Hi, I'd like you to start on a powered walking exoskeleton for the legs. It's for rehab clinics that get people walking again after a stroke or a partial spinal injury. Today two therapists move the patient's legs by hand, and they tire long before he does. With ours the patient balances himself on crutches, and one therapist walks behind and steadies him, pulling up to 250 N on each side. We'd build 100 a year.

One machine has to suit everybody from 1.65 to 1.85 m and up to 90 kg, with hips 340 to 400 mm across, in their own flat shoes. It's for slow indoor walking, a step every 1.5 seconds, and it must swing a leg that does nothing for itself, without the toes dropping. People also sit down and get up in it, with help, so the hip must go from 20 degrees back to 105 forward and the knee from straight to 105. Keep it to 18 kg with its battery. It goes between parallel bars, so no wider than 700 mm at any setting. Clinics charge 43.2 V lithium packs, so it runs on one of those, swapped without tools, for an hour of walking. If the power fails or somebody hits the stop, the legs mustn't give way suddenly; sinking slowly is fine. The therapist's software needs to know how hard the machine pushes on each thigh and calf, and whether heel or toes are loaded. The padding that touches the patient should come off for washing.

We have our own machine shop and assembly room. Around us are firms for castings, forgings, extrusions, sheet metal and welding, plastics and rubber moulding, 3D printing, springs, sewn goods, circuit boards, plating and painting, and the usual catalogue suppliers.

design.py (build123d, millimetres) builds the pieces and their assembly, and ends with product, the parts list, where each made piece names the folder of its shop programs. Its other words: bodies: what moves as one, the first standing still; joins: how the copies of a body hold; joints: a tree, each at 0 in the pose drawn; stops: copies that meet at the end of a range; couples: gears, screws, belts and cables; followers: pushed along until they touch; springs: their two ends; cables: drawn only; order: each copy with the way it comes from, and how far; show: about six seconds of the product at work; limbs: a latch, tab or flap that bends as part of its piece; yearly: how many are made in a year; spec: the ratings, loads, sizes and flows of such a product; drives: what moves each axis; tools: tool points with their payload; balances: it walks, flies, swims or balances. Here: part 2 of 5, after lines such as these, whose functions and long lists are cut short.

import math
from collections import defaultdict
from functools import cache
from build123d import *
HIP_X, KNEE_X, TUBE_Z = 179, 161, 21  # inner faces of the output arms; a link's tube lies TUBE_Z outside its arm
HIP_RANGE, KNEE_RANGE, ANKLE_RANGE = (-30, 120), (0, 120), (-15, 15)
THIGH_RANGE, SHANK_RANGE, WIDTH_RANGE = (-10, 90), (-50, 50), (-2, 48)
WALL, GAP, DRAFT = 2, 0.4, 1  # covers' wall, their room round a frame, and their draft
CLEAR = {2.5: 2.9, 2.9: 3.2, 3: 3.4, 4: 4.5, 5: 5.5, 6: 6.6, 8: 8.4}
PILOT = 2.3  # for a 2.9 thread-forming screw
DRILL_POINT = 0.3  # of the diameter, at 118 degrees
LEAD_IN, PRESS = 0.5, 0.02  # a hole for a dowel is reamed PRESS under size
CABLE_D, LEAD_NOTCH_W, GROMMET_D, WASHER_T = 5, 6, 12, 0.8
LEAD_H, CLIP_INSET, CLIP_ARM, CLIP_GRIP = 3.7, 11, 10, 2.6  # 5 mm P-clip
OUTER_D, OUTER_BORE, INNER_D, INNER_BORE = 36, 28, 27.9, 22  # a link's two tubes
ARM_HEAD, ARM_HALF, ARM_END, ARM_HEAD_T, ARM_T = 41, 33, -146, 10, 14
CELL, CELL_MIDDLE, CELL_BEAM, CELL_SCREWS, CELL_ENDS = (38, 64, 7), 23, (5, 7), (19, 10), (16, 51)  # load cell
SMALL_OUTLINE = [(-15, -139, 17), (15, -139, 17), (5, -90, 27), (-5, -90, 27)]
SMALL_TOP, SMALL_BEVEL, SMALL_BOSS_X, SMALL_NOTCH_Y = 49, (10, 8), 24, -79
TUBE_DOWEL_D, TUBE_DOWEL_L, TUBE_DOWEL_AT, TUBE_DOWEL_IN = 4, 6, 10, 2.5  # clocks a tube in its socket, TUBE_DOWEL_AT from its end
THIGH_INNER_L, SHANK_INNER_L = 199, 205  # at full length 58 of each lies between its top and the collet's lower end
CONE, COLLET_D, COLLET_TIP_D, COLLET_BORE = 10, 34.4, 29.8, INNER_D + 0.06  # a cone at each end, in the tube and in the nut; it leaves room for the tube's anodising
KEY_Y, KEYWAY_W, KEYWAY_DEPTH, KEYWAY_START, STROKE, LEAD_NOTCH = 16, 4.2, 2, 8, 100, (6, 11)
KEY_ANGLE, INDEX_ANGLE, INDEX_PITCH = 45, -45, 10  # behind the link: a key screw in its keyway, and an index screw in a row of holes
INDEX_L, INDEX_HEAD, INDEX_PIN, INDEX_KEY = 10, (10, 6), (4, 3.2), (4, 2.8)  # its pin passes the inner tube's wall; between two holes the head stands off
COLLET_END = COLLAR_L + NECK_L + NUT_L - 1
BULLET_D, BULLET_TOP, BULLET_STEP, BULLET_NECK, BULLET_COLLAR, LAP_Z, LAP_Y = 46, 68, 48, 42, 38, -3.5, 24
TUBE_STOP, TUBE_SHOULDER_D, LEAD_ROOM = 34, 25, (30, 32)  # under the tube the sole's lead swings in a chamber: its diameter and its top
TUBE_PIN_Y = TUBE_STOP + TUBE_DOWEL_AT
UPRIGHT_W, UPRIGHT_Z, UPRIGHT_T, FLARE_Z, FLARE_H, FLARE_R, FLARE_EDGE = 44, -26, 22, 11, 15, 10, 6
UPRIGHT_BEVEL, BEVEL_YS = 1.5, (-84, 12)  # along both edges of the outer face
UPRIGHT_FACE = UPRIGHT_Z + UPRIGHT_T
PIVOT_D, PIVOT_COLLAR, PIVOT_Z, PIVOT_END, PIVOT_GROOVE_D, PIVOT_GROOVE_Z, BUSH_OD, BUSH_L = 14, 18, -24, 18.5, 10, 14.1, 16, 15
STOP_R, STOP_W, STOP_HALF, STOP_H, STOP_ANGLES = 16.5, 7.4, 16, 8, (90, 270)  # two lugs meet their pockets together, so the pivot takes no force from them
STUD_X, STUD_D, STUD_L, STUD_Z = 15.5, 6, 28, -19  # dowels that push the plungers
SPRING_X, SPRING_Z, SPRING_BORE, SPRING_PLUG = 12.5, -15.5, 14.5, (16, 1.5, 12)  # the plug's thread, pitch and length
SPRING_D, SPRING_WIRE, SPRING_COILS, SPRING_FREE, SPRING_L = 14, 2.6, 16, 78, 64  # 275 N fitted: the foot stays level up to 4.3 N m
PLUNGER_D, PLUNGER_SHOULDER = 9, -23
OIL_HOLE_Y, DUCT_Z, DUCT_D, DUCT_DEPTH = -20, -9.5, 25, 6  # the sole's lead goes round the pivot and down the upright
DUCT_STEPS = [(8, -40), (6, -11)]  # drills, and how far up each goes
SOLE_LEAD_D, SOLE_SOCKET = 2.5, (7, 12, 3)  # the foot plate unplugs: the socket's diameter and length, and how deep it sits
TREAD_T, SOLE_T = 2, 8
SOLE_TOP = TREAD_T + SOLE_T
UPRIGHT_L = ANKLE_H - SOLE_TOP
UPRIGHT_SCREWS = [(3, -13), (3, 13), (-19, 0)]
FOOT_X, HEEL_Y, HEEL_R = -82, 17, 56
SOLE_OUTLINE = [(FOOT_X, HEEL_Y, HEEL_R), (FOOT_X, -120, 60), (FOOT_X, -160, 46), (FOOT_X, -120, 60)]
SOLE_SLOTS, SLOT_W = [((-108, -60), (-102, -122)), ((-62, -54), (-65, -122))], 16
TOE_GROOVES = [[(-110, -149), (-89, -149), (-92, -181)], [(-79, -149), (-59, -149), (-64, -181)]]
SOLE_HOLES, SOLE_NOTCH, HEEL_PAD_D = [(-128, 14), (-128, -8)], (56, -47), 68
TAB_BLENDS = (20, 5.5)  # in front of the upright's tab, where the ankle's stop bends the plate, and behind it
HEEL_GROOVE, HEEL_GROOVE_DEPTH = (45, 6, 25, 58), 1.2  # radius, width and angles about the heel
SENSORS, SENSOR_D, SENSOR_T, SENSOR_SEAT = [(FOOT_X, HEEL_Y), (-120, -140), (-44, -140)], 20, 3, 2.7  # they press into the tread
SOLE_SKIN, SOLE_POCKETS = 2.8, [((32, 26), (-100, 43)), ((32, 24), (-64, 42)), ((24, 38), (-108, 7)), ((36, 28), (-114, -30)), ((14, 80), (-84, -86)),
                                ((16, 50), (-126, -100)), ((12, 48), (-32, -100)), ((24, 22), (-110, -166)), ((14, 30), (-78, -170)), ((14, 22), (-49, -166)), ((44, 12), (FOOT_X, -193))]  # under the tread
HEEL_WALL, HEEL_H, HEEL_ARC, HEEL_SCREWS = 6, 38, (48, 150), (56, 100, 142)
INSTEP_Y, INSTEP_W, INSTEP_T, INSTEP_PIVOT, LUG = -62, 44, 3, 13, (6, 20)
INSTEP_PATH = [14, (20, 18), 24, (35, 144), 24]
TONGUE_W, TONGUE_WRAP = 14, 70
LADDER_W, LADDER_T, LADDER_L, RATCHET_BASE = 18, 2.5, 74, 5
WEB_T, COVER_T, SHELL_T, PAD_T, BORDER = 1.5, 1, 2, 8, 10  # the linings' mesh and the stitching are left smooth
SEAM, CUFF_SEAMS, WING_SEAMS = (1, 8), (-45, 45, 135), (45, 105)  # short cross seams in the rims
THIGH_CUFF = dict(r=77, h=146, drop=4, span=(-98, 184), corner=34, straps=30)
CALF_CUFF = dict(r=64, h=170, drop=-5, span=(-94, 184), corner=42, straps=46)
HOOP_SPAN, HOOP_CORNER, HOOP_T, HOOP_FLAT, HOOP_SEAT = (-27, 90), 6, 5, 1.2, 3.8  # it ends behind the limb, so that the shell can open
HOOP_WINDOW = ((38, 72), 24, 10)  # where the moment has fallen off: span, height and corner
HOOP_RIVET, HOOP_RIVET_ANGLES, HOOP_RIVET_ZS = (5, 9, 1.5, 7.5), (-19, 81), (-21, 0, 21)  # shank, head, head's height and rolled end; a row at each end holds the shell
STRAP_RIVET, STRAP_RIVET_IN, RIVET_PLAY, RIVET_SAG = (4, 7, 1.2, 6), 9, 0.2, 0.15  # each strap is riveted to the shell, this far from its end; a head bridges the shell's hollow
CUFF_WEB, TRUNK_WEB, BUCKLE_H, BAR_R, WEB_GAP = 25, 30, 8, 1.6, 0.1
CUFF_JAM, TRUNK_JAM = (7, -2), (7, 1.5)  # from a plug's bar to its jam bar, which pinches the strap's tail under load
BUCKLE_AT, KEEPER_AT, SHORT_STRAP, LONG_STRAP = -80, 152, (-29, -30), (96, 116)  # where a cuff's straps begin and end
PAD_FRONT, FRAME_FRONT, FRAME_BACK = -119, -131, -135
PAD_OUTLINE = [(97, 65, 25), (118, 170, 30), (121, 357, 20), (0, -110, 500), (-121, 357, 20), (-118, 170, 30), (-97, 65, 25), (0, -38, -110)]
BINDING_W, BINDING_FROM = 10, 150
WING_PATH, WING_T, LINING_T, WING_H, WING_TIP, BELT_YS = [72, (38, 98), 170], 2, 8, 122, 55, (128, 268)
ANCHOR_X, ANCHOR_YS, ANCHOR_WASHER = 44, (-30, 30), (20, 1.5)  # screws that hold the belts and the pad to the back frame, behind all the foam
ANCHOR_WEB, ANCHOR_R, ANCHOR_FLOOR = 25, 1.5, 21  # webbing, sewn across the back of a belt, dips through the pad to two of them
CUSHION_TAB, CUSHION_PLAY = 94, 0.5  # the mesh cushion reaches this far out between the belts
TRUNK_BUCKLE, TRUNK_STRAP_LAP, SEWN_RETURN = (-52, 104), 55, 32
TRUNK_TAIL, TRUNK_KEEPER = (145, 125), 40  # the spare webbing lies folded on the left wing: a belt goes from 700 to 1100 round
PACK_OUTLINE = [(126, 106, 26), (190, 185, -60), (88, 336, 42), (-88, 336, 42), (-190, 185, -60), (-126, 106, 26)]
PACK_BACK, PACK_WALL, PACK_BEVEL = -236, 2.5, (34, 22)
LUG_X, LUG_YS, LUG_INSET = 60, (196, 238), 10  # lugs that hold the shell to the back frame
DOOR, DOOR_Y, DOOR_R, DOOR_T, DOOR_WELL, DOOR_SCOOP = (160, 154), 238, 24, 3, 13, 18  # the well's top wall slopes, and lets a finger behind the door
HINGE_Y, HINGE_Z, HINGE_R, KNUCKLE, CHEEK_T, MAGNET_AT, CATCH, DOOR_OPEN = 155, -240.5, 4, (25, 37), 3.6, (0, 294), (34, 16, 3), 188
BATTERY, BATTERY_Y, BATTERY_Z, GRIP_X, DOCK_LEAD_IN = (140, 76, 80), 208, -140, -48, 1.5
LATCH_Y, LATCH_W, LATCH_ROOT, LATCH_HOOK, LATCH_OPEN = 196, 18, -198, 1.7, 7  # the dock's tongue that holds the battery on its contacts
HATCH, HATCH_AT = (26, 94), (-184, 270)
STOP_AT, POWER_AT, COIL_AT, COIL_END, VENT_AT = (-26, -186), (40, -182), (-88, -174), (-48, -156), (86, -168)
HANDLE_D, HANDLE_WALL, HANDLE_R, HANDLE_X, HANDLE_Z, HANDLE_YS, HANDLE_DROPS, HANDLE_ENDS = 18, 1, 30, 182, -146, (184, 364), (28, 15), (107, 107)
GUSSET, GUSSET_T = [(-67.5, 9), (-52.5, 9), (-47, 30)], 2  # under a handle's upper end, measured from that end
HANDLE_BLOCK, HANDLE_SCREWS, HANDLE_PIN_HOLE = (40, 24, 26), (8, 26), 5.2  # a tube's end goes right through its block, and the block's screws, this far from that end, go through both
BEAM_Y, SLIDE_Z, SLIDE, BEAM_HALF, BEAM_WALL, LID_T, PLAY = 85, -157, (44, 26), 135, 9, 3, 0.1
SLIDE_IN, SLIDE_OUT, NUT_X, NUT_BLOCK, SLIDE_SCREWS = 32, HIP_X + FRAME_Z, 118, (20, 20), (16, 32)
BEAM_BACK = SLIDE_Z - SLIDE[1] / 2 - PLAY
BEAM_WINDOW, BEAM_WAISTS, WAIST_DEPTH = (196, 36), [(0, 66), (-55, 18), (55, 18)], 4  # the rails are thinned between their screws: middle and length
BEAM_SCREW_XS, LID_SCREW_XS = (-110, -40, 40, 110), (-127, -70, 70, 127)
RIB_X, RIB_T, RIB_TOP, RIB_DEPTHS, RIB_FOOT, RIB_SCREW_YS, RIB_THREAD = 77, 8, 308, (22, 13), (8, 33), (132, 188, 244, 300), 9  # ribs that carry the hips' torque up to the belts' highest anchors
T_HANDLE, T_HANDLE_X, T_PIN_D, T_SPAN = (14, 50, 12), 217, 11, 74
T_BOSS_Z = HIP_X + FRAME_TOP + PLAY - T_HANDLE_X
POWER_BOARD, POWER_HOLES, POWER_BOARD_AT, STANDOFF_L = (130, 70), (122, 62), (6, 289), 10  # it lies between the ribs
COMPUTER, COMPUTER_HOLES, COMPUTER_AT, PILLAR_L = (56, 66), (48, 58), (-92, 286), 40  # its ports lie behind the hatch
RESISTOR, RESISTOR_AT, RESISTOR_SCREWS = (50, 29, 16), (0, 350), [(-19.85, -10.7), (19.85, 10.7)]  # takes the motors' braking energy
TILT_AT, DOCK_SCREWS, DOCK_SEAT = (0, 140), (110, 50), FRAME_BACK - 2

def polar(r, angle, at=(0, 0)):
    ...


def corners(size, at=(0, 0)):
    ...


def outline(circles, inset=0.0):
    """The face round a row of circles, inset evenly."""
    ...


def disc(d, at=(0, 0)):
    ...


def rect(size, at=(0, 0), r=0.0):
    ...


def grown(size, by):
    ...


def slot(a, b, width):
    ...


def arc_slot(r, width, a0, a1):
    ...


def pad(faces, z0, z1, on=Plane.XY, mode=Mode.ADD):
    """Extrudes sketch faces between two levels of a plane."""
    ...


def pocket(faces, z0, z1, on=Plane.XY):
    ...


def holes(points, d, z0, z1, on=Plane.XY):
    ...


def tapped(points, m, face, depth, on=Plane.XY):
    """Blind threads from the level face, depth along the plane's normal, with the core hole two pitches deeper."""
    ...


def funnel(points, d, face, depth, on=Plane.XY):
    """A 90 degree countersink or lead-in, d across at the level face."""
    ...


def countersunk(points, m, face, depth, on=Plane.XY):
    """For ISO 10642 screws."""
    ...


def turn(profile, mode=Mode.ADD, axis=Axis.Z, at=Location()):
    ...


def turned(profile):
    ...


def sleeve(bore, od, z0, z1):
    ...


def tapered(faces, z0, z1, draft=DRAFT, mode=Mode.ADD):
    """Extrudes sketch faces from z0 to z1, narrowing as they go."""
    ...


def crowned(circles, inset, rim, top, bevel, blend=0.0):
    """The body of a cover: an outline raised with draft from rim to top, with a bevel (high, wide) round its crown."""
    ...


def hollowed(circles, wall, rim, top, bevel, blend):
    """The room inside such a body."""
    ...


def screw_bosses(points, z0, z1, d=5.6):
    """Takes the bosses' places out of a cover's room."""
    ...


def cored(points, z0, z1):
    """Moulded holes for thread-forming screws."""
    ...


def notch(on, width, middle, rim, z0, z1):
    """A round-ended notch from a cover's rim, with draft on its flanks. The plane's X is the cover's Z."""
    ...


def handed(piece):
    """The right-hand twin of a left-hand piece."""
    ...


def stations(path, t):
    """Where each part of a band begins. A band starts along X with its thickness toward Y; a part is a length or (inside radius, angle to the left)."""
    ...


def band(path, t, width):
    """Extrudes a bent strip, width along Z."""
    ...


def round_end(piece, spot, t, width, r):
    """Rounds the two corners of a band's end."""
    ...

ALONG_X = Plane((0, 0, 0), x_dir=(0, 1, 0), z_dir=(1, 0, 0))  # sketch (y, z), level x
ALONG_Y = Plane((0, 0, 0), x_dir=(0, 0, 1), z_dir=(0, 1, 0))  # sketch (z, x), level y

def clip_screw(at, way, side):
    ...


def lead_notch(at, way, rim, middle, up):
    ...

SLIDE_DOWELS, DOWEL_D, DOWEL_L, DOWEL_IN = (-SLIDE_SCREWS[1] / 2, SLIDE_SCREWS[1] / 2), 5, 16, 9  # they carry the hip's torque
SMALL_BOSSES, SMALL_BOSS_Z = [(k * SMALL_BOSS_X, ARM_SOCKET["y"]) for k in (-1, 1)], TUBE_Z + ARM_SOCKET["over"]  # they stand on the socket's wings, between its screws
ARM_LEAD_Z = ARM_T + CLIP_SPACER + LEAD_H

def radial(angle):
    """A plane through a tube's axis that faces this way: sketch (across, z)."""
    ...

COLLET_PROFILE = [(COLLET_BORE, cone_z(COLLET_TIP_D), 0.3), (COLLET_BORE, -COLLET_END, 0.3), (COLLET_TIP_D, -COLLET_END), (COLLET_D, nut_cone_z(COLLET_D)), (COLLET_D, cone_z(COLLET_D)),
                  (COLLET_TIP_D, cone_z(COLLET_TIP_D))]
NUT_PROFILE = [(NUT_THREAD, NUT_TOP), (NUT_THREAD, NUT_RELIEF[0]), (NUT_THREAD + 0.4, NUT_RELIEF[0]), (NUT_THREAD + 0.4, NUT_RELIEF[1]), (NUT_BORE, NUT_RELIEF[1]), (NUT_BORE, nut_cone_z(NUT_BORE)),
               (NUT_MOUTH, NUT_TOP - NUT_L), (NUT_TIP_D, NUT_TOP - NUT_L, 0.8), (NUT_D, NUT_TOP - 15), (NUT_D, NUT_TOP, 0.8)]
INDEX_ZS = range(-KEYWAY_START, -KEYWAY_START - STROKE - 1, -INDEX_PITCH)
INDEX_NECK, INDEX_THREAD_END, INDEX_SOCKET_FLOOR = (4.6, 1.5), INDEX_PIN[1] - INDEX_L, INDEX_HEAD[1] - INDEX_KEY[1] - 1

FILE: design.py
INDEX_PROFILE = [(0, -INDEX_L), (INDEX_PIN[0], -INDEX_L, 0.3), (INDEX_PIN[0], INDEX_THREAD_END), (6, INDEX_THREAD_END, 0.6), (6, -INDEX_NECK[1]), (INDEX_NECK[0], -INDEX_NECK[1]), (INDEX_NECK[0], 0),
                 (INDEX_HEAD[0], 0), (*INDEX_HEAD, 0.6), (0, INDEX_HEAD[1])]


def inner_profile(length):
    return [(INNER_BORE, 0, LEAD_IN), (INNER_BORE, -length, LEAD_IN), (INNER_D, -length, LEAD_IN), (INNER_D, 0, 0.8)]


def inner_tube(length):
    with BuildPart() as tube:
        turn(inner_profile(length))
        pocket(slot((0, INDEX_ZS[0]), (0, INDEX_ZS[-1]), KEYWAY_W), INNER_D / 2 - KEYWAY_DEPTH, INNER_D, radial(KEY_ANGLE))
        holes([(0, z) for z in INDEX_ZS], KEYWAY_W, 0, INNER_D, radial(INDEX_ANGLE))
        holes([(0, TUBE_DOWEL_AT - length)], TUBE_DOWEL_D + 0.03, -INNER_D, INNER_D, radial(90))
    return tube.part


def make_inner_tube():
    """The thigh's: at its shortest settings the lead comes in through a notch"""
    with BuildPart() as tube:
        add(inner_tube(THIGH_INNER_L))
        pocket(slot((0, 0), (0, -LEAD_NOTCH[1]), LEAD_NOTCH[0]), 0, INNER_D, radial(0))
    return tube.part


def make_shank_inner_tube(): return inner_tube(SHANK_INNER_L)


def make_index_screw():
    with BuildPart() as screw:
        turn(INDEX_PROFILE)
        pocket(hexagon(INDEX_KEY[0]), INDEX_HEAD[1] - INDEX_KEY[1], INDEX_HEAD[1])
        turn([(0, INDEX_SOCKET_FLOOR - DRILL_POINT * INDEX_KEY[0]), (INDEX_KEY[0], INDEX_SOCKET_FLOOR), (INDEX_KEY[0], INDEX_HEAD[1]), (0, INDEX_HEAD[1])], Mode.SUBTRACT)
    return screw.part


def make_collet():
    with BuildPart() as collet:
        turn(COLLET_PROFILE)
        pocket(rect((COLLET_D, 1.5), (COLLET_D / 2, 0)), -COLLET_END, 0)
    return collet.part


def make_lock_nut():
    return turned(NUT_PROFILE)


def small_skin():
    return crowned(SMALL_OUTLINE, 0, ARM_T, SMALL_TOP, SMALL_BEVEL, 4)


def make_small_cover():
    with BuildPart() as room:
        add(hollowed(SMALL_OUTLINE, WALL, ARM_T, SMALL_TOP, SMALL_BEVEL, 4))
        screw_bosses(SMALL_BOSSES, SMALL_BOSS_Z, SMALL_TOP)
    with BuildPart() as cover:
        add(small_skin())
        add(room.part, mode=Mode.SUBTRACT)
        cored(SMALL_BOSSES, SMALL_BOSS_Z, SMALL_TOP - 2 * WALL)
        notch(ALONG_Y, OUTER_D + 1, TUBE_Z, ARM_T, ARM_END - 15, ARM_END)
        notch(Plane((0, SMALL_NOTCH_Y, 0), x_dir=(0, 0, 1), z_dir=(1, 0, 0)), LEAD_NOTCH_W, ARM_LEAD_Z, ARM_T, -ARM_HALF, ARM_HALF)
    return cover.part


# ======================================================================== ankle and foot

PIVOT_SEAT, COLLAR_Z = PIVOT_D + 0.032, UPRIGHT_FACE - DUCT_DEPTH  # H7/s6 in the upright
PIVOT_GROOVE = (PIVOT_GROOVE_Z - 2.1, PIVOT_GROOVE_Z + 2.1)  # beyond the bush, where the pin carries no moment
PIVOT_PROFILE = [(0, PIVOT_Z + 1), (PIVOT_SEAT, PIVOT_Z + 1, LEAD_IN), (PIVOT_SEAT, COLLAR_Z), (PIVOT_COLLAR, COLLAR_Z), (PIVOT_COLLAR, UPRIGHT_FACE), (PIVOT_D - 0.03, UPRIGHT_FACE),
                 (PIVOT_D - 0.03, PIVOT_GROOVE[0]), (PIVOT_GROOVE_D, PIVOT_GROOVE[0]), (PIVOT_GROOVE_D, PIVOT_GROOVE[1]), (PIVOT_D - 0.03, PIVOT_GROOVE[1]), (PIVOT_D - 0.03, PIVOT_END, LEAD_IN), (0, PIVOT_END)]
SPRING_SEAT = SPRING_PLUG[2] - UPRIGHT_L
SPRING_TOP, PLUNGER_TOP = SPRING_SEAT + SPRING_L, -STUD_D / 2
SPRING_DRILLS = [(SPRING_BORE, PLUNGER_SHOULDER), (PLUNGER_D + 0.1, PLUNGER_TOP)]  # the plunger's shoulder seats in the first drill's cone
PLUNGER_PROFILE = [(0, SPRING_TOP), (SPRING_D, SPRING_TOP, LEAD_IN), *((d, PLUNGER_SHOULDER + DRILL_POINT * (SPRING_BORE - d)) for d in (SPRING_D, PLUNGER_D)), (PLUNGER_D, PLUNGER_TOP, 0.3), (0, PLUNGER_TOP)]
BULLET_FLOOR = LAP_Y - 1  # the half lap opens the bore for the sole's lead
BULLET_PROFILE = [(BULLET_D, 0), (BULLET_NECK, BULLET_STEP), (BULLET_COLLAR, BULLET_STEP), (BULLET_COLLAR, BULLET_TOP, 0.8), (INNER_D + 0.06, BULLET_TOP, LEAD_IN), (INNER_D + 0.06, TUBE_STOP),
                  (TUBE_SHOULDER_D, TUBE_STOP), (TUBE_SHOULDER_D, LEAD_ROOM[1]), LEAD_ROOM, (LEAD_ROOM[0], BULLET_FLOOR), (0, BULLET_FLOOR), (0, 0)]
STUDS, SPRING_XS = [(-STUD_X, 0), (STUD_X, 0)], (-SPRING_X, SPRING_X)
BEVEL_R, BEVEL_XS = UPRIGHT_BEVEL + 0.5, (-UPRIGHT_W / 2 - 0.5, UPRIGHT_W / 2 + 0.5)
BEVEL_TIP = UPRIGHT_FACE - BEVEL_R
STOP_POCKET_W = STOP_W + 0.6
STOP_REACH = STOP_HALF + ANKLE_RANGE[1] - math.degrees((STOP_POCKET_W - STOP_W) / 2 / STOP_R)


def make_ankle_socket():
    """Turned about Y, then half-lapped for the upright."""
    with BuildPart() as socket:
        turn(BULLET_PROFILE, axis=Axis.Y)
        add(Solid.make_sphere(BULLET_D / 2, ALONG_Y, angle1=-90, angle2=0))
        pocket(rect((2 * BULLET_D, 2 * BULLET_D), (0, LAP_Y - BULLET_D)), -BULLET_D, LAP_Z)
        holes([(0, 0)], BUSH_OD, LAP_Z, PIVOT_END + 1)
        funnel([(0, 0)], BUSH_OD + 0.6, LAP_Z, 0.3)
        holes(STUDS, STUD_D - PRESS, LAP_Z, STUD_Z + STUD_L + 1)
        pocket([arc_slot(STOP_R, STOP_POCKET_W, a - STOP_REACH, a + STOP_REACH) for a in STOP_ANGLES], LAP_Z, LAP_Z + STOP_H)
        holes([(PIVOT_GROOVE_Z, 0)], 6, -BULLET_D, 0, ALONG_Y)
        holes([(0, TUBE_PIN_Y)], 6, 0, BULLET_D)
    return socket.part


def make_ankle_upright():
    springs, swing = [(SPRING_Z, x) for x in SPRING_XS], ANKLE_RANGE[1] + 1
    with BuildPart() as upright:
        pad(outline([(0, 0, UPRIGHT_W / 2), (0, -2 * UPRIGHT_L, UPRIGHT_W / 2)]) & rect((UPRIGHT_W, 2 * UPRIGHT_L)), UPRIGHT_Z, FLARE_Z)
        pocket(rect((2 * UPRIGHT_L, 40), (FLARE_H, UPRIGHT_FACE + 20), FLARE_R), -UPRIGHT_W, UPRIGHT_W, ALONG_X)
        fillet(upright.edges().filter_by(Axis.Y).group_by(Axis.Z)[-1], FLARE_EDGE)
        for x in BEVEL_XS:
            pocket(Face(Wire.make_polygon([(BEVEL_TIP, x), (UPRIGHT_FACE, x - BEVEL_R), (UPRIGHT_FACE, x + BEVEL_R)])), *BEVEL_YS, ALONG_Y)
            funnel([(x, BEVEL_YS[0])], 2 * BEVEL_R, UPRIGHT_FACE, -BEVEL_R)  # the cutter's run-out
        pad([arc_slot(STOP_R, STOP_W, a - STOP_HALF, a + STOP_HALF) for a in STOP_ANGLES], UPRIGHT_FACE, UPRIGHT_FACE + STOP_H)
        holes([(0, 0)], DUCT_D, COLLAR_Z, UPRIGHT_FACE)
        holes([(0, 0)], PIVOT_D, PIVOT_Z, COLLAR_Z)
        funnel([(0, 0)], PIVOT_D + 0.6, COLLAR_Z, -0.3)
        pocket([arc_slot(STUD_X, STUD_D + 1, a - swing, a + swing) for a in (0, 180)], STUD_Z - 0.5, UPRIGHT_FACE)
        holes(springs, SPRING_PLUG[0], -UPRIGHT_L, SPRING_SEAT + 3, ALONG_Y)
        for (z, x), drills in ((springs[0], SPRING_DRILLS), (springs[1], SPRING_DRILLS), ((DUCT_Z, 0), DUCT_STEPS)):
            for d, end in drills:
                turn([(0, -UPRIGHT_L), (d, -UPRIGHT_L), (d, end), (0, end + DRILL_POINT * d)], Mode.SUBTRACT, Axis.Y, Pos(x, 0, z))
        d, end = DUCT_STEPS[-1]
        turn([(0, UPRIGHT_W), (d, UPRIGHT_W), (d, -end), (0, -end - DRILL_POINT * d)], Mode.SUBTRACT, Axis.Y, Pos(0, 0, DUCT_Z))
        holes([(x, OIL_HOLE_Y) for x in SPRING_XS], 3.5, UPRIGHT_Z, SPRING_Z)
        tapped(UPRIGHT_SCREWS, 6, -UPRIGHT_L, 10, ALONG_Y)
    return upright.part


def make_ankle_pin(): return turned(PIVOT_PROFILE)
def make_ankle_plunger(): return turned(PLUNGER_PROFILE)
def make_ankle_spring(): return turned(sleeve(SPRING_D - 2 * SPRING_WIRE, SPRING_D, 0, SPRING_L))


def sole_face():
    notches = [slot((FOOT_X + k * SOLE_NOTCH[0], SOLE_NOTCH[1]), (FOOT_X + k * 70, SOLE_NOTCH[1]), 6) for k in (-1, 1)]
    face = (outline(SOLE_OUTLINE) + rect((60, UPRIGHT_W), (FLARE_Z - 30, 0), 6) - notches).clean().face()
    for k, r in zip((-1, 1), TAB_BLENDS):
        face = face.fillet_2d(r, [face.vertices().sort_by_distance((UPRIGHT_Z, k * UPRIGHT_W / 2))[0]])
    return face


HEEL_POINTS = [polar(HEEL_R - HEEL_WALL / 2 - 1, a, (FOOT_X, HEEL_Y)) for a in HEEL_SCREWS]
INSTEP_MID = FOOT_X - 2
INSTEP_X = INSTEP_MID - stations(INSTEP_PATH[:3] + [(INSTEP_PATH[3][0], INSTEP_PATH[3][1] / 2)], INSTEP_T)[-1].position.Y
LADDER_LIFT = RATCHET_BASE + LADDER_T
LUG_XS = (INSTEP_X - LUG[0] / 2, 2 * INSTEP_MID - INSTEP_X + LADDER_LIFT + LUG[0] / 2)
LUG_SCREWS = [(x, INSTEP_Y + k * 6) for x in LUG_XS for k in (-1, 1)]
TO_HEEL = [(DUCT_Z, 0), (-12, 13), (-50, HEEL_Y)]
TO_TOES = TO_HEEL + [(-44, -30), (-44, -118)]
SOLE_WIRES = [TO_HEEL + [SENSORS[0]], TO_TOES + [(-60, -136), (-80, -140), SENSORS[1]], TO_TOES + [SENSORS[2]]]


def grooves(lines, width):
    return [slot(a, b, width) for a, b in dict.fromkeys(run for line in lines for run in zip(line, line[1:]))]


@cache
def make_left_foot_plate():
    with BuildPart() as plate:
        pad(sole_face(), TREAD_T, SOLE_TOP)
        pocket([slot(a, b, SLOT_W) for a, b in SOLE_SLOTS], TREAD_T, SOLE_TOP)
        holes(SOLE_HOLES, 8, TREAD_T, SOLE_TOP)
        holes([TO_HEEL[0]], 4, TREAD_T, SOLE_TOP)
        holes([TO_HEEL[0]], SOLE_SOCKET[0] + 0.1, SOLE_TOP - SOLE_SOCKET[2], SOLE_TOP)
        pocket(grooves(TOE_GROOVES, 6), SOLE_TOP - 2.5, SOLE_TOP)
        holes([(FOOT_X, HEEL_Y)], HEEL_PAD_D, SOLE_TOP - 0.6, SOLE_TOP)
        pocket(arc_slot(*HEEL_GROOVE).moved(Pos(FOOT_X, HEEL_Y)), SOLE_TOP - HEEL_GROOVE_DEPTH, SOLE_TOP)
        holes(SENSORS, SENSOR_D + 0.5, TREAD_T, TREAD_T + SENSOR_SEAT)
        pocket(grooves(SOLE_WIRES, 5), TREAD_T, TREAD_T + SENSOR_SEAT)
        pocket([rect(size, at, 5.5) for size, at in SOLE_POCKETS], TREAD_T, SOLE_TOP - SOLE_SKIN)
        countersunk(UPRIGHT_SCREWS, 6, TREAD_T, SOLE_T)
        countersunk(LUG_SCREWS, 3, TREAD_T, SOLE_T)
        holes(HEEL_POINTS, CLEAR[2.9], TREAD_T, SOLE_TOP)
        holes(HEEL_POINTS, 6, TREAD_T, TREAD_T + 3)
    return plate.part


def make_right_foot_plate(): return handed(make_left_foot_plate())


def make_tread():
    with BuildPart() as tread:
        pad(sole_face(), 0, TREAD_T)
        pocket([slot(a, b, SLOT_W) for a, b in SOLE_SLOTS], 0, TREAD_T)
        holes(UPRIGHT_SCREWS, 7, 0, TREAD_T)  # keys reach the sole's screws
        holes(LUG_SCREWS + HEEL_POINTS, 4, 0, TREAD_T)
    return tread.part


@cache
def make_left_heel_cup():
    centre = (FOOT_X, HEEL_Y)
    with BuildPart() as cup:
        pad(arc_slot(HEEL_R - HEEL_WALL / 2, HEEL_WALL, *HEEL_ARC).moved(Pos(*centre)), SOLE_TOP, SOLE_TOP + HEEL_H)
        fillet(cup.faces().sort_by(Axis.Z)[-1].edges(), 1.5)
        pad([disc(7, p) for p in HEEL_POINTS], SOLE_TOP, SOLE_TOP + 12)
        holes(HEEL_POINTS, PILOT, SOLE_TOP, SOLE_TOP + 10)
        pocket(slot((-7, SOLE_TOP + 5), (7, SOLE_TOP + 5), 6), HEEL_R - 15, HEEL_R + 5, Plane(Pos(*centre) * Rot(0, 0, 121) * ALONG_X.location))  # strap slot
    return cup.part


def make_right_heel_cup(): return handed(make_left_heel_cup())


def make_strap_lug():
    with BuildPart() as lug:
        pad(slot((0, -LUG[1]), (0, INSTEP_PIVOT), LUG[1]) & rect((40, 60), (0, 30)), -LUG[0] / 2, LUG[0] / 2, ALONG_X)
        holes([(0, INSTEP_PIVOT)], 4, -LUG[0], LUG[0], ALONG_X)
        tapped([(0, -6), (0, 6)], 3, 0, 7)
    return lug.part


INSTEP_HOLE, RATCHET_AT = INSTEP_PIVOT - 3, 12


def make_instep_strap():
    spots = stations(INSTEP_PATH, INSTEP_T)
    with BuildPart() as strap:
        band(INSTEP_PATH, INSTEP_T, INSTEP_W)
        round_end(strap, spots[0], INSTEP_T, INSTEP_W, INSTEP_PATH[0] - 1)
        round_end(strap, spots[-1], INSTEP_T, INSTEP_W, INSTEP_PATH[0] - 1)
        for spot in (Pos(INSTEP_HOLE, 0), spots[-1] * Pos(-RATCHET_AT, 0)):
            holes([(0, 0)], CLEAR[4], -1, INSTEP_T + 1, Plane(spot * ALONG_Y.location))
    return strap.part


TONGUE_PATH = [INSTEP_PATH[2], (INSTEP_PATH[3][0] + INSTEP_T, TONGUE_WRAP)]


def make_instep_tongue():
    with BuildPart() as tongue:
        band(TONGUE_PATH, WEB_T, TONGUE_W)
        round_end(tongue, stations(TONGUE_PATH, WEB_T)[-1], WEB_T, TONGUE_W, TONGUE_W / 2 - 1)
    return tongue.part

# ======================================================================== cuffs, belts and straps

def rolled_strip(span, height, corner, r, t, level=0.0, mode=Mode.ADD):
    """Adds a strip rolled to the outside radius r about Z, with round corners."""
    half = height / 2
    skin = Face.revolve(Edge.make_line((*polar(r, span[0]), -half), (*polar(r, span[0]), half)), span[1] - span[0], Axis.Z)
    lead = corner / 2 / r
    reach = r * math.sin(lead)
    for end, way in zip(span, (-1, 1)):
        facing = Rot(0, 0, end - way * math.degrees(lead)) * ALONG_X.location
        offcut = rect((2 * corner, 3 * half), (way * corner / 2, 0)) - rect((4 * corner, 2 * half + 0.4), (way * (reach + 0.2 - 2 * corner), 0), corner)
        skin = (skin - Solid.extrude(offcut.face().moved(Pos(0, 0, r / 2)), (0, 0, r)).moved(facing)).face()
    thicken(skin.moved(Pos(0, 0, level)), amount=t if skin.normal_at().dot(skin.center()) < 0 else -t, mode=mode)


HOOP_HOLES = corners(CELL_ENDS)


def within_border(cuff):
    border = math.degrees(BORDER / cuff["r"])
    return (cuff["span"][0] + border, cuff["span"][1] - border), cuff["h"] - 2 * BORDER, cuff["corner"] - BORDER


def screw_windows(cuff):
    """They take the heads of the hoop's screws, on either leg."""
    half = math.degrees((CELL_ENDS[0] / 2 + 5) / (cuff["r"] - COVER_T - SHELL_T))
    for k in (-1, 1):
        rolled_strip((-half, half), 10 + 2 * abs(cuff["drop"]), 4, cuff["r"], 2 * PAD_T, k * CELL_ENDS[1] / 2, Mode.SUBTRACT)


def hoop_rivets(level=0.0):
    """Each as (angle, z)."""
    return [(angle, level + z) for angle in HOOP_RIVET_ANGLES for z in HOOP_RIVET_ZS]


def strap_rivets(cuff):
    along = math.degrees(STRAP_RIVET_IN / (cuff["r"] + WEB_T / 2))
    return [(angle, k * cuff["straps"]) for angle in (SHORT_STRAP[0] - along, LONG_STRAP[0] + along) for k in (-1, 1)]


def rivet_holes(rivets, size, r):
    for angle, z in rivets:
        holes([(0, z)], size[0] + RIVET_PLAY, r / 2, r + 1, radial(angle))


def cuff_shell(cuff):
    """It has a set of holes for the hoop of either leg."""
    with BuildPart() as shell:
        rolled_strip(*within_border(cuff), cuff["r"] - COVER_T, SHELL_T)
        screw_windows(cuff)
        rivet_holes(hoop_rivets(-cuff["drop"]) + hoop_rivets(cuff["drop"]), HOOP_RIVET, cuff["r"])
        rivet_holes(strap_rivets(cuff), STRAP_RIVET, cuff["r"])
    return shell.part


def cuff_cover(cuff):
    """Cloth over the shell, with holes for the straps' rivets; the hoop lies on the shell in its window."""
    with BuildPart() as cover:
        rolled_strip(*within_border(cuff), cuff["r"], COVER_T)
        rolled_strip((HOOP_SPAN[0] - 1, HOOP_SPAN[1] + 1), CELL[1] + 2 + 2 * abs(cuff["drop"]), HOOP_CORNER, cuff["r"] + 1, COVER_T + 2, mode=Mode.SUBTRACT)
        rivet_holes(strap_rivets(cuff), STRAP_RIVET, cuff["r"])
    return cover.part


def cuff_binding(cuff):
    with BuildPart() as binding:
        rolled_strip(cuff["span"], cuff["h"], cuff["corner"], cuff["r"], COVER_T + SHELL_T)
        rolled_strip(*within_border(cuff), cuff["r"], 2 * PAD_T, mode=Mode.SUBTRACT)
        for angle in CUFF_SEAMS:
            pocket([rect((SEAM[0], 2 * SEAM[1]), (0, k * cuff["h"] / 2)) for k in (-1, 1)], 0, cuff["r"] + 1, radial(angle))
    return binding.part


def cuff_pad(cuff):
    with BuildPart() as lining:
        rolled_strip(cuff["span"], cuff["h"], cuff["corner"], cuff["r"] - COVER_T - SHELL_T, PAD_T)
    return lining.part


def hoop_radius(cuff):
    return cuff["r"] - COVER_T + HOOP_T


def hoop_blank(cuff):
    with BuildPart() as hoop:
        rolled_strip(HOOP_SPAN, CELL[1], HOOP_CORNER, hoop_radius(cuff), HOOP_T)
        rolled_strip(*HOOP_WINDOW, hoop_radius(cuff) + 1, HOOP_T + 2, mode=Mode.SUBTRACT)
    return hoop.part


def cuff_hoop(cuff):
    """Carries the limb's force from the shell to the load cell"""
    flat = hoop_radius(cuff) - HOOP_FLAT
    with BuildPart() as hoop:
        add(hoop_blank(cuff))
        pocket(rect((CELL[0], 2 * CELL[1])), flat, flat + HOOP_T, ALONG_X)
        holes(HOOP_HOLES, CLEAR[4], 0, flat, ALONG_X)
        holes(HOOP_HOLES, 8, 0, flat - HOOP_SEAT, ALONG_X)
        rivet_holes(hoop_rivets(), HOOP_RIVET, hoop_radius(cuff))
    return hoop.part


def make_thigh_cuff_shell(): return cuff_shell(THIGH_CUFF)
def make_calf_cuff_shell(): return cuff_shell(CALF_CUFF)
def make_thigh_cuff_cover(): return cuff_cover(THIGH_CUFF)
def make_calf_cuff_cover(): return cuff_cover(CALF_CUFF)
def make_thigh_cuff_binding(): return cuff_binding(THIGH_CUFF)
def make_calf_cuff_binding(): return cuff_binding(CALF_CUFF)
def make_thigh_cuff_hoop(): return cuff_hoop(THIGH_CUFF)
def make_calf_cuff_hoop(): return cuff_hoop(CALF_CUFF)
def make_thigh_cuff_pad(): return cuff_pad(THIGH_CUFF)
def make_calf_cuff_pad(): return cuff_pad(CALF_CUFF)


def buckle_bar(web):
    """From a buckle's middle to each of its bars."""
    return web - 2


def laced(circles, end):
    """The path of webbing that leaves the origin along X and ends on the heading end, round a row of (centre, inside radius); a negative radius turns right."""
    rings = [(c.X, c.Y, r + math.copysign(WEB_T / 2, r)) for c, r in circles]
    path, heading = [rings[0][0]] if rings[0][0] > 0.01 else [], 0
    for a, b in zip(rings, rings[1:] + [None]):
        leaving, run = end, []
        if b:
            reach, rise = math.dist(a[:2], b[:2]), b[2] - a[2]
            leaving, run = math.degrees(math.atan2(b[1] - a[1], b[0] - a[0]) - math.asin(rise / reach)), [math.sqrt(reach ** 2 - rise ** 2)]
        sense = math.copysign(1, a[2])
        path += [(round(abs(a[2]) - WEB_T / 2, 2), sense * (sense * (leaving - heading) % 360)), *run]
        heading = leaving
    return path


def bars(start, buckle, web, jam=None):
    """As circles for a strap that begins at start: the socket's bar, or the plug's bar and its jam bar."""
    seen = lambda x, z: (start.inverse() * buckle * Pos(x, 0, BUCKLE_H / 2 + z)).position
    return [(seen(buckle_bar(web), 0), -BAR_R), (seen(buckle_bar(web) + jam[0], jam[1]), BAR_R)] if jam else [(seen(-buckle_bar(web), 0), -BAR_R)]


def cuff_buckle(cuff):
    """The buckle lies on the cover, its plug toward the opening."""
    return Rot(0, 0, BUCKLE_AT) * Pos(cuff["r"], 0) * Plane((0, 0, 0), x_dir=(0, -1, 0), z_dir=(1, 0, 0)).location


def cuff_strap(cuff, long):
    """Place and path of a cuff's short strap, sewn back on itself round the socket's bar, or of its long one, whose tail is pulled through the plug."""
    r, (first, last) = cuff["r"], LONG_STRAP if long else SHORT_STRAP
    start, limb = Rot(0, 0, first) * Pos(r + WEB_T, 0) * Rot(0 if long else 180, 0, 0) * Rot(0, 0, 90), Vector(0, r + WEB_T)
    return start, laced([(limb, r), *bars(start, cuff_buckle(cuff), CUFF_WEB, CUFF_JAM if long else None), (limb, -r - WEB_T - WEB_GAP)], 180 + abs(last - first))


def wing_start(side):
    """A belt's two wings meet in the middle of the back pad, run outward and bend forward."""
    return Plane((0, 0, PAD_FRONT), x_dir=(side, 0, 0), z_dir=(0, -side, 0)).location


TRUNK_BUCKLE_PLACE = Pos(TRUNK_BUCKLE[0], 0, TRUNK_BUCKLE[1])
PANEL_T, TRUNK_FOLD = 1.5, 1.5


def trunk_strap(side):
    start = wing_start(side) * stations(WING_PATH, WING_T)[-1] * Pos(-TRUNK_STRAP_LAP, -PANEL_T - WEB_T)
    r, jam = (12, TRUNK_JAM) if side > 0 else (3, None)
    tip = Vector(TRUNK_STRAP_LAP - (1 if side > 0 else -2), r + WEB_T)
    path = laced([(tip, r), *bars(start, TRUNK_BUCKLE_PLACE, TRUNK_WEB, jam), (tip, -r - WEB_T - WEB_GAP)], 180)
    return start, path + ([TRUNK_TAIL[0], (TRUNK_FOLD, 180), TRUNK_TAIL[1]] if side > 0 else [SEWN_RETURN])


def strap(path, width):
    with BuildPart() as webbing:
        band(path, WEB_T, width)
    return webbing.part


def riveted_strap(cuff, long):
    """The short one's rivet goes through both its layers."""
    r, path = cuff["r"], cuff_strap(cuff, long)[1]
    at = stations([(r, math.degrees(STRAP_RIVET_IN / (r + WEB_T / 2)))], WEB_T)[1]
    with BuildPart() as webbing:
        band(path, WEB_T, CUFF_WEB)
        holes([(0, 0)], STRAP_RIVET[0] + RIVET_PLAY, -WEB_T - 1, WEB_T + 1, Plane(at * ALONG_Y.location))
    return webbing.part


def make_thigh_buckle_strap(): return riveted_strap(THIGH_CUFF, False)
def make_thigh_strap(): return riveted_strap(THIGH_CUFF, True)
def make_calf_buckle_strap(): return riveted_strap(CALF_CUFF, False)
def make_calf_strap(): return riveted_strap(CALF_CUFF, True)
def make_trunk_buckle_strap(): return strap(trunk_strap(-1)[1], TRUNK_WEB)
def make_trunk_strap(): return strap(trunk_strap(1)[1], TRUNK_WEB)


ANCHORS = [(k * ANCHOR_X, y + dy) for y in BELT_YS for dy in ANCHOR_YS for k in (-1, 1)]
ANCHOR_ROWS, WING_HOLES, WING_HOLE = [y + dy for y in BELT_YS for dy in ANCHOR_YS], [(y, ANCHOR_X) for y in ANCHOR_YS], ANCHOR_WASHER[0] + 1
ANCHOR_BEND = 2 * ANCHOR_R + WEB_T  # what two opposed bends take, along and across
ANCHOR_LEG, ANCHOR_DIP_W = PAD_FRONT - WEB_T - FRAME_FRONT - ANCHOR_BEND, ANCHOR_FLOOR + 2 * ANCHOR_BEND
ANCHOR_DIP, ANCHOR_END = [(ANCHOR_R, 90), ANCHOR_LEG, (ANCHOR_R, -90), ANCHOR_FLOOR, (ANCHOR_R, -90), ANCHOR_LEG, (ANCHOR_R, 90)], WING_PATH[0] - ANCHOR_X - ANCHOR_DIP_W / 2
ANCHOR_PATH = [ANCHOR_END, *ANCHOR_DIP, 2 * ANCHOR_X - ANCHOR_DIP_W, *ANCHOR_DIP, ANCHOR_END]
LINING_PATH = [(WING_PATH[1][0] - LINING_T, WING_PATH[1][1]), WING_PATH[2]]


def wing_layer(path, t):
    with BuildPart() as layer:
        band(path, t, WING_H)
        round_end(layer, stations(path, t)[-1], t, WING_H, WING_TIP)
    return layer.part


def make_belt_wing():
    side = Plane(stations(WING_PATH, WING_T)[2] * ALONG_Y.location)
    with BuildPart() as wing:
        add(wing_layer(WING_PATH, WING_T))
        holes(WING_HOLES, WING_HOLE, 0, WING_T, ALONG_Y)  # they pass the anchors' washers and screws
        pocket([rect((2 * SEAM[1], SEAM[0]), (k * WING_H / 2, x)) for x in WING_SEAMS for k in (-1, 1)], -1, WING_T + 1, side)
    return wing.part


def make_belt_lining(): return wing_layer(LINING_PATH, LINING_T)


def make_belt_anchor():
    with BuildPart() as anchor:
        band(ANCHOR_PATH, WEB_T, ANCHOR_WEB)
        holes([(0, WING_PATH[0] + k * ANCHOR_X) for k in (-1, 1)], CLEAR[5], 0, PAD_FRONT - FRAME_FRONT, ALONG_Y)
    return anchor.part


def make_back_cushion():
    """Mesh-faced foam between the belts' linings, over all their fixings."""
    low, high, between = BELT_YS[0] - WING_H / 2, BELT_YS[1] + WING_H / 2, BELT_YS[1] - BELT_YS[0] - WING_H
    strips = [rect((2 * (WING_PATH[0] - CUSHION_PLAY), high), (0, high / 2), 6), rect((2 * CUSHION_TAB, between - 2 * CUSHION_PLAY), (0, sum(BELT_YS) / 2), 6), rect((2 * PACK_HALF, low - CUSHION_PLAY), (0, (low - CUSHION_PLAY) / 2))]
    with BuildPart() as cushion:
        pad(strips, 0, LINING_T)
        pad(outline(PAD_OUTLINE), 0, LINING_T, mode=Mode.INTERSECT)
    return cushion.part


def panel_face(inset):
    length, half, r = WING_PATH[-1] - inset, WING_H / 2 - inset, WING_TIP - inset
    return outline([(-r, r - half, r), (length - r, r - half, r), (length - r, half - r, r), (-r, half - r, r)]) & rect((2 * length, WING_H), (length, 0))


def make_belt_panel():
    with BuildPart() as panel:
        pad(panel_face(BORDER + BINDING_W), 0, PANEL_T)
    return panel.part


def make_belt_binding():
    with BuildPart() as binding:
        pad(panel_face(BORDER), 0, PANEL_T)
        pocket(panel_face(BORDER + BINDING_W), 0, PANEL_T)
    return binding.part


def make_back_pad():
    with BuildPart() as cushion:
        pad(outline(PAD_OUTLINE), FRAME_FRONT, PAD_FRONT - WING_T)
        pocket([rect((ANCHOR_DIP_W, ANCHOR_WEB + 1), p) for p in ANCHORS], FRAME_FRONT, PAD_FRONT)
    return cushion.part


def make_pad_cover():
    with BuildPart() as cover:
        pad(outline(PAD_OUTLINE), PAD_FRONT - WING_T, PAD_FRONT)
        pocket([rect((2 * WING_PATH[0] + 1, ANCHOR_WEB + 1), (0, y)) for y in ANCHOR_ROWS], FRAME_FRONT, PAD_FRONT)
    return cover.part


def make_pad_binding():
    with BuildPart() as binding:
        pad(outline(PAD_OUTLINE), PAD_FRONT, PAD_FRONT + WEB_T)
        pocket([outline(PAD_OUTLINE, BINDING_W), rect((400, 2 * BINDING_FROM))], PAD_FRONT, PAD_FRONT + WEB_T)
    return binding.part


# ======================================================================== backpack and pelvis

def both(points):
    return [(k * x, y) for x, y in points for k in (1, -1)]


def handle_end(k):
    """The cut end of the left handle, lower (0) or upper (1), with X along the tube into the backpack."""
    return Pos(HANDLE_X, HANDLE_YS[k], HANDLE_Z) * Rot(0, 0, 180 + HANDLE_DROPS[k]) * Pos(HANDLE_ENDS[k], 0)


HANDLE_HOLES = [tuple((handle_end(k) * Pos(-x, 0)).position)[:2] for k in (0, 1) for x in HANDLE_SCREWS]
BEAM_RAILS = (BEAM_Y - (SLIDE[0] + BEAM_WALL) / 2, BEAM_Y + (SLIDE[0] + BEAM_WALL) / 2)
BEAM_HOLES = [(x, y) for x in BEAM_SCREW_XS for y in BEAM_RAILS]
LID_HOLES = [(x, y) for x in LID_SCREW_XS for y in BEAM_RAILS]
NUT_HOLES = [(NUT_X, BEAM_Y - 7.2), (NUT_X, BEAM_Y + 7.2)]
STANDOFFS, PILLARS = corners(POWER_HOLES, POWER_BOARD_AT), corners(COMPUTER_HOLES, COMPUTER_AT)
RESISTOR_HOLES = [(RESISTOR_AT[0] + x, RESISTOR_AT[1] - y) for x, y in RESISTOR_SCREWS]
BEAM_TOP, RIB_FOOT_Z = BEAM_Y + SLIDE[0] / 2 + BEAM_WALL, FRAME_BACK - (RIB_DEPTHS[0] + RIB_FOOT[1]) / 2
RIB_HOLES = both([(RIB_X, y) for y in RIB_SCREW_YS])
DOCK_HOLES = corners(DOCK_SCREWS, (0, BATTERY_Y))
TILT_HOLES = both([(14, TILT_AT[1])])
FRAME_WINDOWS = [((88, 40), (0, BATTERY_Y)), ((64, 54), (0, POWER_BOARD_AT[1])), ((68, 20), (0, 245)), ((68, 26), (0, 168)), ((70, 30), (0, BEAM_Y)),
                 *((size, p) for size, at in (((24, 70), (97, 215)), ((44, 30), (76, BEAM_Y)), ((42, 32), (53, 344)), ((42, 28), (45, 135))) for p in both([at]))]
STANDOFF_HOLE = 4.2
PACK_LEAD = ((143, 137), 19, -1)  # where the left leg's lead leaves the backpack
PACK_CLIP_HOLES = both([clip_screw(*PACK_LEAD)])


def back_frame_face():
    return (outline(PACK_OUTLINE, PACK_WALL + GAP) + rect((2 * BEAM_SCREW_XS[-1] + 16, 60), (0, BEAM_RAILS[0] + 23), 8)).clean().face()


def make_back_frame():
    thick = FRAME_BACK - FRAME_FRONT
    with BuildPart() as frame:
        pad(back_frame_face(), FRAME_BACK, FRAME_FRONT)
        pocket([rect(size, at, 6) for size, at in FRAME_WINDOWS], FRAME_BACK, FRAME_FRONT)
        countersunk(BEAM_HOLES + both(HANDLE_HOLES), 5, FRAME_FRONT, thick)
        countersunk(RIB_HOLES, 4, FRAME_FRONT, thick)
        countersunk(PACK_BOSSES + PILLARS, 3, FRAME_FRONT, thick)
        holes(STANDOFFS, STANDOFF_HOLE, FRAME_BACK, FRAME_FRONT)
        holes(DOCK_HOLES + TILT_HOLES + RESISTOR_HOLES, 3, FRAME_BACK, FRAME_FRONT)
        holes(PACK_CLIP_HOLES, 4, FRAME_BACK, FRAME_FRONT)
        holes(ANCHORS, 5, FRAME_BACK, FRAME_FRONT)
    return frame.part


def make_back_rib():
    """Drawn with X out of the back frame and Y up from the beam; its foot is screwed down on the beam."""
    high, (foot_t, foot_l), (deep, tip) = RIB_TOP - BEAM_TOP, RIB_FOOT, RIB_DEPTHS
    with BuildPart() as rib:
        pad(Face(Wire.make_polygon([(0, 0), (foot_l, 0), (foot_l, foot_t), (deep, foot_t), (deep, 0.3 * high), (tip, high), (0, high)])), -RIB_T / 2, RIB_T / 2)
        holes([(0, FRAME_BACK - RIB_FOOT_Z)], CLEAR[5], 0, foot_t, ALONG_Y)
        tapped([(y - BEAM_TOP, 0) for y in RIB_SCREW_YS], 4, 0, RIB_THREAD, ALONG_X)
    return rib.part


def make_pelvis_beam():
    floor = SLIDE_Z + SLIDE[1] / 2 + PLAY
    with BuildPart() as beam:
        pad(rect((2 * BEAM_HALF, SLIDE[0] + 2 * BEAM_WALL), (0, BEAM_Y)), BEAM_BACK, FRAME_BACK)
        pocket(rect((3 * BEAM_HALF, SLIDE[0] + 2 * PLAY), (0, BEAM_Y)), BEAM_BACK, floor)
        pocket(rect(BEAM_WINDOW, (0, BEAM_Y), 8), floor, FRAME_BACK)
        pocket([rect((length, 20), (x, BEAM_Y + k * (BEAM_TOP - BEAM_Y + 10 - WAIST_DEPTH)), 7.5) for x, length in BEAM_WAISTS for k in (-1, 1)], BEAM_BACK, FRAME_BACK)
        tapped(BEAM_HOLES, 5, FRAME_BACK, -13)
        tapped(LID_HOLES, 4, BEAM_BACK, 9)
        holes([(RIB_FOOT_Z, k * RIB_X) for k in (-1, 1)], 5, BEAM_Y, BEAM_TOP, ALONG_Y)
        countersunk(both(NUT_HOLES), 3, FRAME_BACK, floor - FRAME_BACK)
    return beam.part


def make_beam_lid():
    with BuildPart() as lid:
        pad(rect((2 * BEAM_HALF, SLIDE[0] + 2 * BEAM_WALL), (0, BEAM_Y), 2), BEAM_BACK - LID_T, BEAM_BACK)
        pocket([rect((BEAM_WINDOW[0] / 2 - 12, BEAM_WINDOW[1]), (k * BEAM_WINDOW[0] / 4, BEAM_Y), 8) for k in (-1, 1)], BEAM_BACK - LID_T, BEAM_BACK)
        holes(LID_HOLES, CLEAR[4], BEAM_BACK - LID_T, BEAM_BACK)
    return lid.part


COLLAR_NUT_T = 4


def make_pelvis_slide():
    """Slides in the beam. The ends of its long window meet the width nut."""
    near, far = NUT_X - NUT_BLOCK[0] / 2 - WIDTH_RANGE[1], NUT_X + NUT_BLOCK[0] / 2 - WIDTH_RANGE[0]
    with BuildPart() as slide:
        pad(rect((SLIDE_OUT - SLIDE_IN, SLIDE[0]), ((SLIDE_OUT + SLIDE_IN) / 2, 0)), -SLIDE[1] / 2, SLIDE[1] / 2)
        pocket([rect((far - near, 32), ((far + near) / 2, 0), 5.2), rect((42, 30), (far + 29, 0), 6), rect((14, 32), (near - 14, 0), 6)], -SLIDE[1], SLIDE[1])
        holes([(0, 0)], CLEAR[8], far - 1, SLIDE_OUT, ALONG_X)
        holes([(0, 0)], 16, SLIDE_OUT - COLLAR_NUT_T - PLAY, SLIDE_OUT, ALONG_X)
        tapped(corners(SLIDE_SCREWS[::-1]), 5, SLIDE_OUT, -14, ALONG_X)
        holes([(y, 0) for y in SLIDE_DOWELS], DOWEL_D - PRESS, SLIDE_OUT - DOWEL_IN - 2, SLIDE_OUT, ALONG_X)
    return slide.part


def make_width_nut():
    with BuildPart() as nut:
        pad(rect((NUT_BLOCK[0], NUT_BLOCK[1] + 1)), -8, SLIDE[1] / 2 + PLAY)
        holes([(0, 0)], 8, -NUT_BLOCK[0], NUT_BLOCK[0], ALONG_X)
        tapped([(0, y - BEAM_Y) for _, y in NUT_HOLES], 3, SLIDE[1] / 2 + PLAY, -8)
    return nut.part


def make_width_handle():
    with BuildPart() as handle:
        pad(rect(T_HANDLE[:2]), 0, T_HANDLE[2])
        pad(disc(T_PIN_D, (T_HANDLE[2] / 2, 0)), -T_SPAN / 2, T_SPAN / 2, ALONG_Y)
        pad(disc(T_HANDLE[0] - 1), T_BOSS_Z, T_HANDLE[2] + 4)
        tapped([(0, 0)], 8, T_BOSS_Z, T_HANDLE[2] - 1.4 - T_BOSS_Z)
        holes([(0, T_HANDLE[2] / 2)], 3, 0, T_HANDLE[0], ALONG_X)  # set screw
    return handle.part


def handle_line():
    points = [handle_end(0).position, *((HANDLE_X, y, HANDLE_Z) for y in HANDLE_YS), handle_end(1).position]
    with BuildLine() as line:
        FilletPolyline(*points, radius=HANDLE_R)
    return line.wire()


def make_handle():
    section = Face(Wire.make_circle(HANDLE_D / 2), [Wire.make_circle(HANDLE_D / 2 - HANDLE_WALL)])
    with BuildPart() as handle:
        sweep(section.moved(handle_end(0) * ALONG_X.location), path=handle_line())
        holes(HANDLE_HOLES, HANDLE_PIN_HOLE, HANDLE_Z - HANDLE_D, HANDLE_Z + HANDLE_D)
    return handle.part


def make_handle_gusset():
    with BuildPart() as gusset:
        pad(Face(Wire.make_polygon(GUSSET)), -GUSSET_T / 2, GUSSET_T / 2)
    return gusset.part


def make_handle_block():
    length, wide, high = HANDLE_BLOCK
    face, screws = FRAME_BACK - HANDLE_Z, [(-x, 0) for x in HANDLE_SCREWS]
    with BuildPart() as block:
        pad(rect((length, wide), (-length / 2, 0), 2), face - high, face)
        holes([(0, 0)], HANDLE_D + 0.25, -length, 0, ALONG_X)
        holes(screws, CLEAR[5], 0, face)
        holes(screws, 5, face - high, 0)
    return block.part


DOOR_OUTLINE = [(x, y, r) for x, y, r in ((DOOR[0] / 2 - 6, DOOR_Y - DOOR[1] / 2 + 6, 6), (DOOR[0] / 2 - DOOR_R - 6, DOOR_Y + DOOR[1] / 2 - DOOR_R, DOOR_R),
                                          (6 + DOOR_R - DOOR[0] / 2, DOOR_Y + DOOR[1] / 2 - DOOR_R, DOOR_R), (6 - DOOR[0] / 2, DOOR_Y - DOOR[1] / 2 + 6, 6))]
PACK_HALF, PACK_TOP = PACK_OUTLINE[2][0] + PACK_OUTLINE[2][2], PACK_OUTLINE[2][1] + PACK_OUTLINE[2][2]
WELL_Z = PACK_BACK + DOOR_WELL
MAGNET_Z = PACK_BACK + DOOR_T + 4


def on_wall(angle, distance, along, z):
    """A frame on a flat, drafted outer wall of the backpack that faces the way of angle: X toward the front, Z outward."""
    lean = Pos(distance, along, FRAME_FRONT) * Rot(0, DRAFT, 0) * Pos(0, 0, z - FRAME_FRONT)
    return Rot(0, 0, angle) * lean * Plane((0, 0, 0), x_dir=(0, 0, 1), z_dir=(1, 0, 0)).location


def on_top(at):
    return on_wall(90, PACK_TOP, -at[0], at[1])


HATCH_PLACE = on_wall(180, PACK_HALF, -HATCH_AT[1], HATCH_AT[0])
TOP_HOLES = ((STOP_AT, 16.25), (POWER_AT, 16.25), (COIL_AT, 4), (COIL_END, 4), (VENT_AT, 3))
LUG_WALLS = [(90, PACK_TOP, k * LUG_X) for k in (-1, 1)] + [(90 - 90 * k, PACK_HALF, k * y) for k in (-1, 1) for y in LUG_YS]
LUG_PLACES = [Rot(0, 0, angle) * Pos(distance - LUG_INSET, along, FRAME_BACK) for angle, distance, along in LUG_WALLS]
PACK_BOSSES = [(round(p.position.X, 3), round(p.position.Y, 3)) for p in LUG_PLACES]
KNUCKLE_CHEEKS = [k * x for k in (-1, 1) for x in (KNUCKLE[0] - GAP - CHEEK_T / 2, KNUCKLE[1] + GAP + CHEEK_T / 2)]


def door_well(wall):
    """Sinks the door's well into the backpack's rear face, or, a wall further on, into its room."""
    draft, ease = DOOR_WELL * math.tan(math.radians(DRAFT)), 0.7 * wall
    levels = [outline([(x, y + (rise - ease) * (y > DOOR_Y), r) for x, y, r in DOOR_OUTLINE], inset - wall).moved(Pos(0, 0, z + wall)) for rise, inset, z in ((DOOR_SCOOP, 0, PACK_BACK), (0, draft, WELL_Z))]
    loft(levels, ruled=True, mode=Mode.SUBTRACT)
    tapered(rect((CATCH[0] + 2 * wall, CATCH[1] + 2 * wall), MAGNET_AT, CATCH[1] / 2 + wall - 0.5), WELL_Z + wall, WELL_Z + wall + CATCH[2], 3, Mode.SUBTRACT)


@cache
def pack_skin():
    with BuildPart() as skin:
        add(crowned(PACK_OUTLINE, 0, FRAME_FRONT, PACK_BACK, PACK_BEVEL, 8))
        door_well(0)
        tapered(rect(grown(BATTERY, 2 + 2 * DOCK_LEAD_IN), (0, BATTERY_Y), 5 + DOCK_LEAD_IN), WELL_Z, WELL_Z + DOCK_LEAD_IN, 45, Mode.SUBTRACT)
        tapered(disc(10, MAGNET_AT), WELL_Z + CATCH[2], MAGNET_Z)
        holes([MAGNET_AT], 6.2, MAGNET_Z, MAGNET_Z + 3)
        with BuildPart(mode=Mode.PRIVATE) as cheek:
            pad(outline([(HINGE_Y, HINGE_Z, HINGE_R), (HINGE_Y, PACK_BACK + 9, HINGE_R + 0.4)]), -CHEEK_T, CHEEK_T, ALONG_X)
            tapered(rect((CHEEK_T, 30), (0, HINGE_Y)), PACK_BACK, HINGE_Z - 2 * HINGE_R, mode=Mode.INTERSECT)
        add([cheek.part.moved(Pos(x, 0)) for x in KNUCKLE_CHEEKS])
    return skin.part


def hatch_opening(reach=0.0):
    """The hatch's rebate and window, and reach more outside the wall."""
    with BuildPart() as opening:
        pad(rect(HATCH, r=3), -1.2, reach, Plane(HATCH_PLACE))
        pad(rect((HATCH[0] - 4, HATCH[1] - 4), r=1), -PACK_WALL - 0.01, -1.2, Plane(HATCH_PLACE))
    return opening.part


@cache
def pack_moulding():
    with BuildPart() as room:
        add(hollowed(PACK_OUTLINE, PACK_WALL, FRAME_FRONT, PACK_BACK, PACK_BEVEL, 8))
        door_well(PACK_WALL)
        tapered(disc(6, MAGNET_AT), WELL_Z + PACK_WALL + CATCH[2], WELL_Z - 1)
    with BuildPart() as shell:
        add(pack_skin())
        add(room.part, mode=Mode.SUBTRACT)
        pocket([rect(grown(BATTERY, 2), (0, BATTERY_Y), 5), rect((14, LATCH_W + 3), (BATTERY[0] / 2, LATCH_Y), 1)], WELL_Z, WELL_Z + PACK_WALL)
        tapered(rect((400, 80), (0, BEAM_Y + SLIDE[0] / 2 + BEAM_WALL + 3 - 40)), FRAME_FRONT, BEAM_BACK - LID_T - 4, 3, Mode.SUBTRACT)
        for end in (0, 1):
            for side in (Location(), Pos(0, 0, HANDLE_Z) * Rot(0, 180, 0) * Pos(0, 0, -HANDLE_Z)):
                along = (side * handle_end(end)).position, (side * handle_end(end)).x_axis.direction
                notch(Plane(along[0], x_dir=(0, 0, -1), z_dir=along[1]), HANDLE_D + 2, 0, HANDLE_Z - FRAME_FRONT, -2 * HANDLE_BLOCK[0], -HANDLE_BLOCK[0] - 2)
        for at, way in zip(both([PACK_LEAD[0]]), (PACK_LEAD[1], 180 - PACK_LEAD[1])):
            lead_notch(at, way, FRAME_FRONT, FRAME_BACK - LEAD_H, -1)
        add(hatch_opening(1), mode=Mode.SUBTRACT)
    return shell.part


def make_pack_shell():
    with BuildPart() as shell:
        add(pack_moulding())
        holes([(HINGE_Y, HINGE_Z)], 3.1, -KNUCKLE[1] - 7, KNUCKLE[1] + 7, ALONG_X)
        for at, d in TOP_HOLES:
            holes([(0, 0)], d, -8, 1, Plane(on_top(at)))
    return shell.part


def make_shell_lug():
    """Bonded inside the backpack's wall, which lies on its +X side"""
    wall = LUG_INSET - PACK_WALL - (FRAME_FRONT - FRAME_BACK) * math.tan(math.radians(DRAFT))
    with BuildPart() as lug:
        pad(Face(Wire.make_polygon([(0, -5), (0, wall), (-22, wall - 22 * math.tan(math.radians(DRAFT))), (-22, wall - 2.5), (-9, -5)])), -10, 10, ALONG_Y)
        holes([(0, 0)], 4, -8, 0)  # heat-set insert
    return lug.part
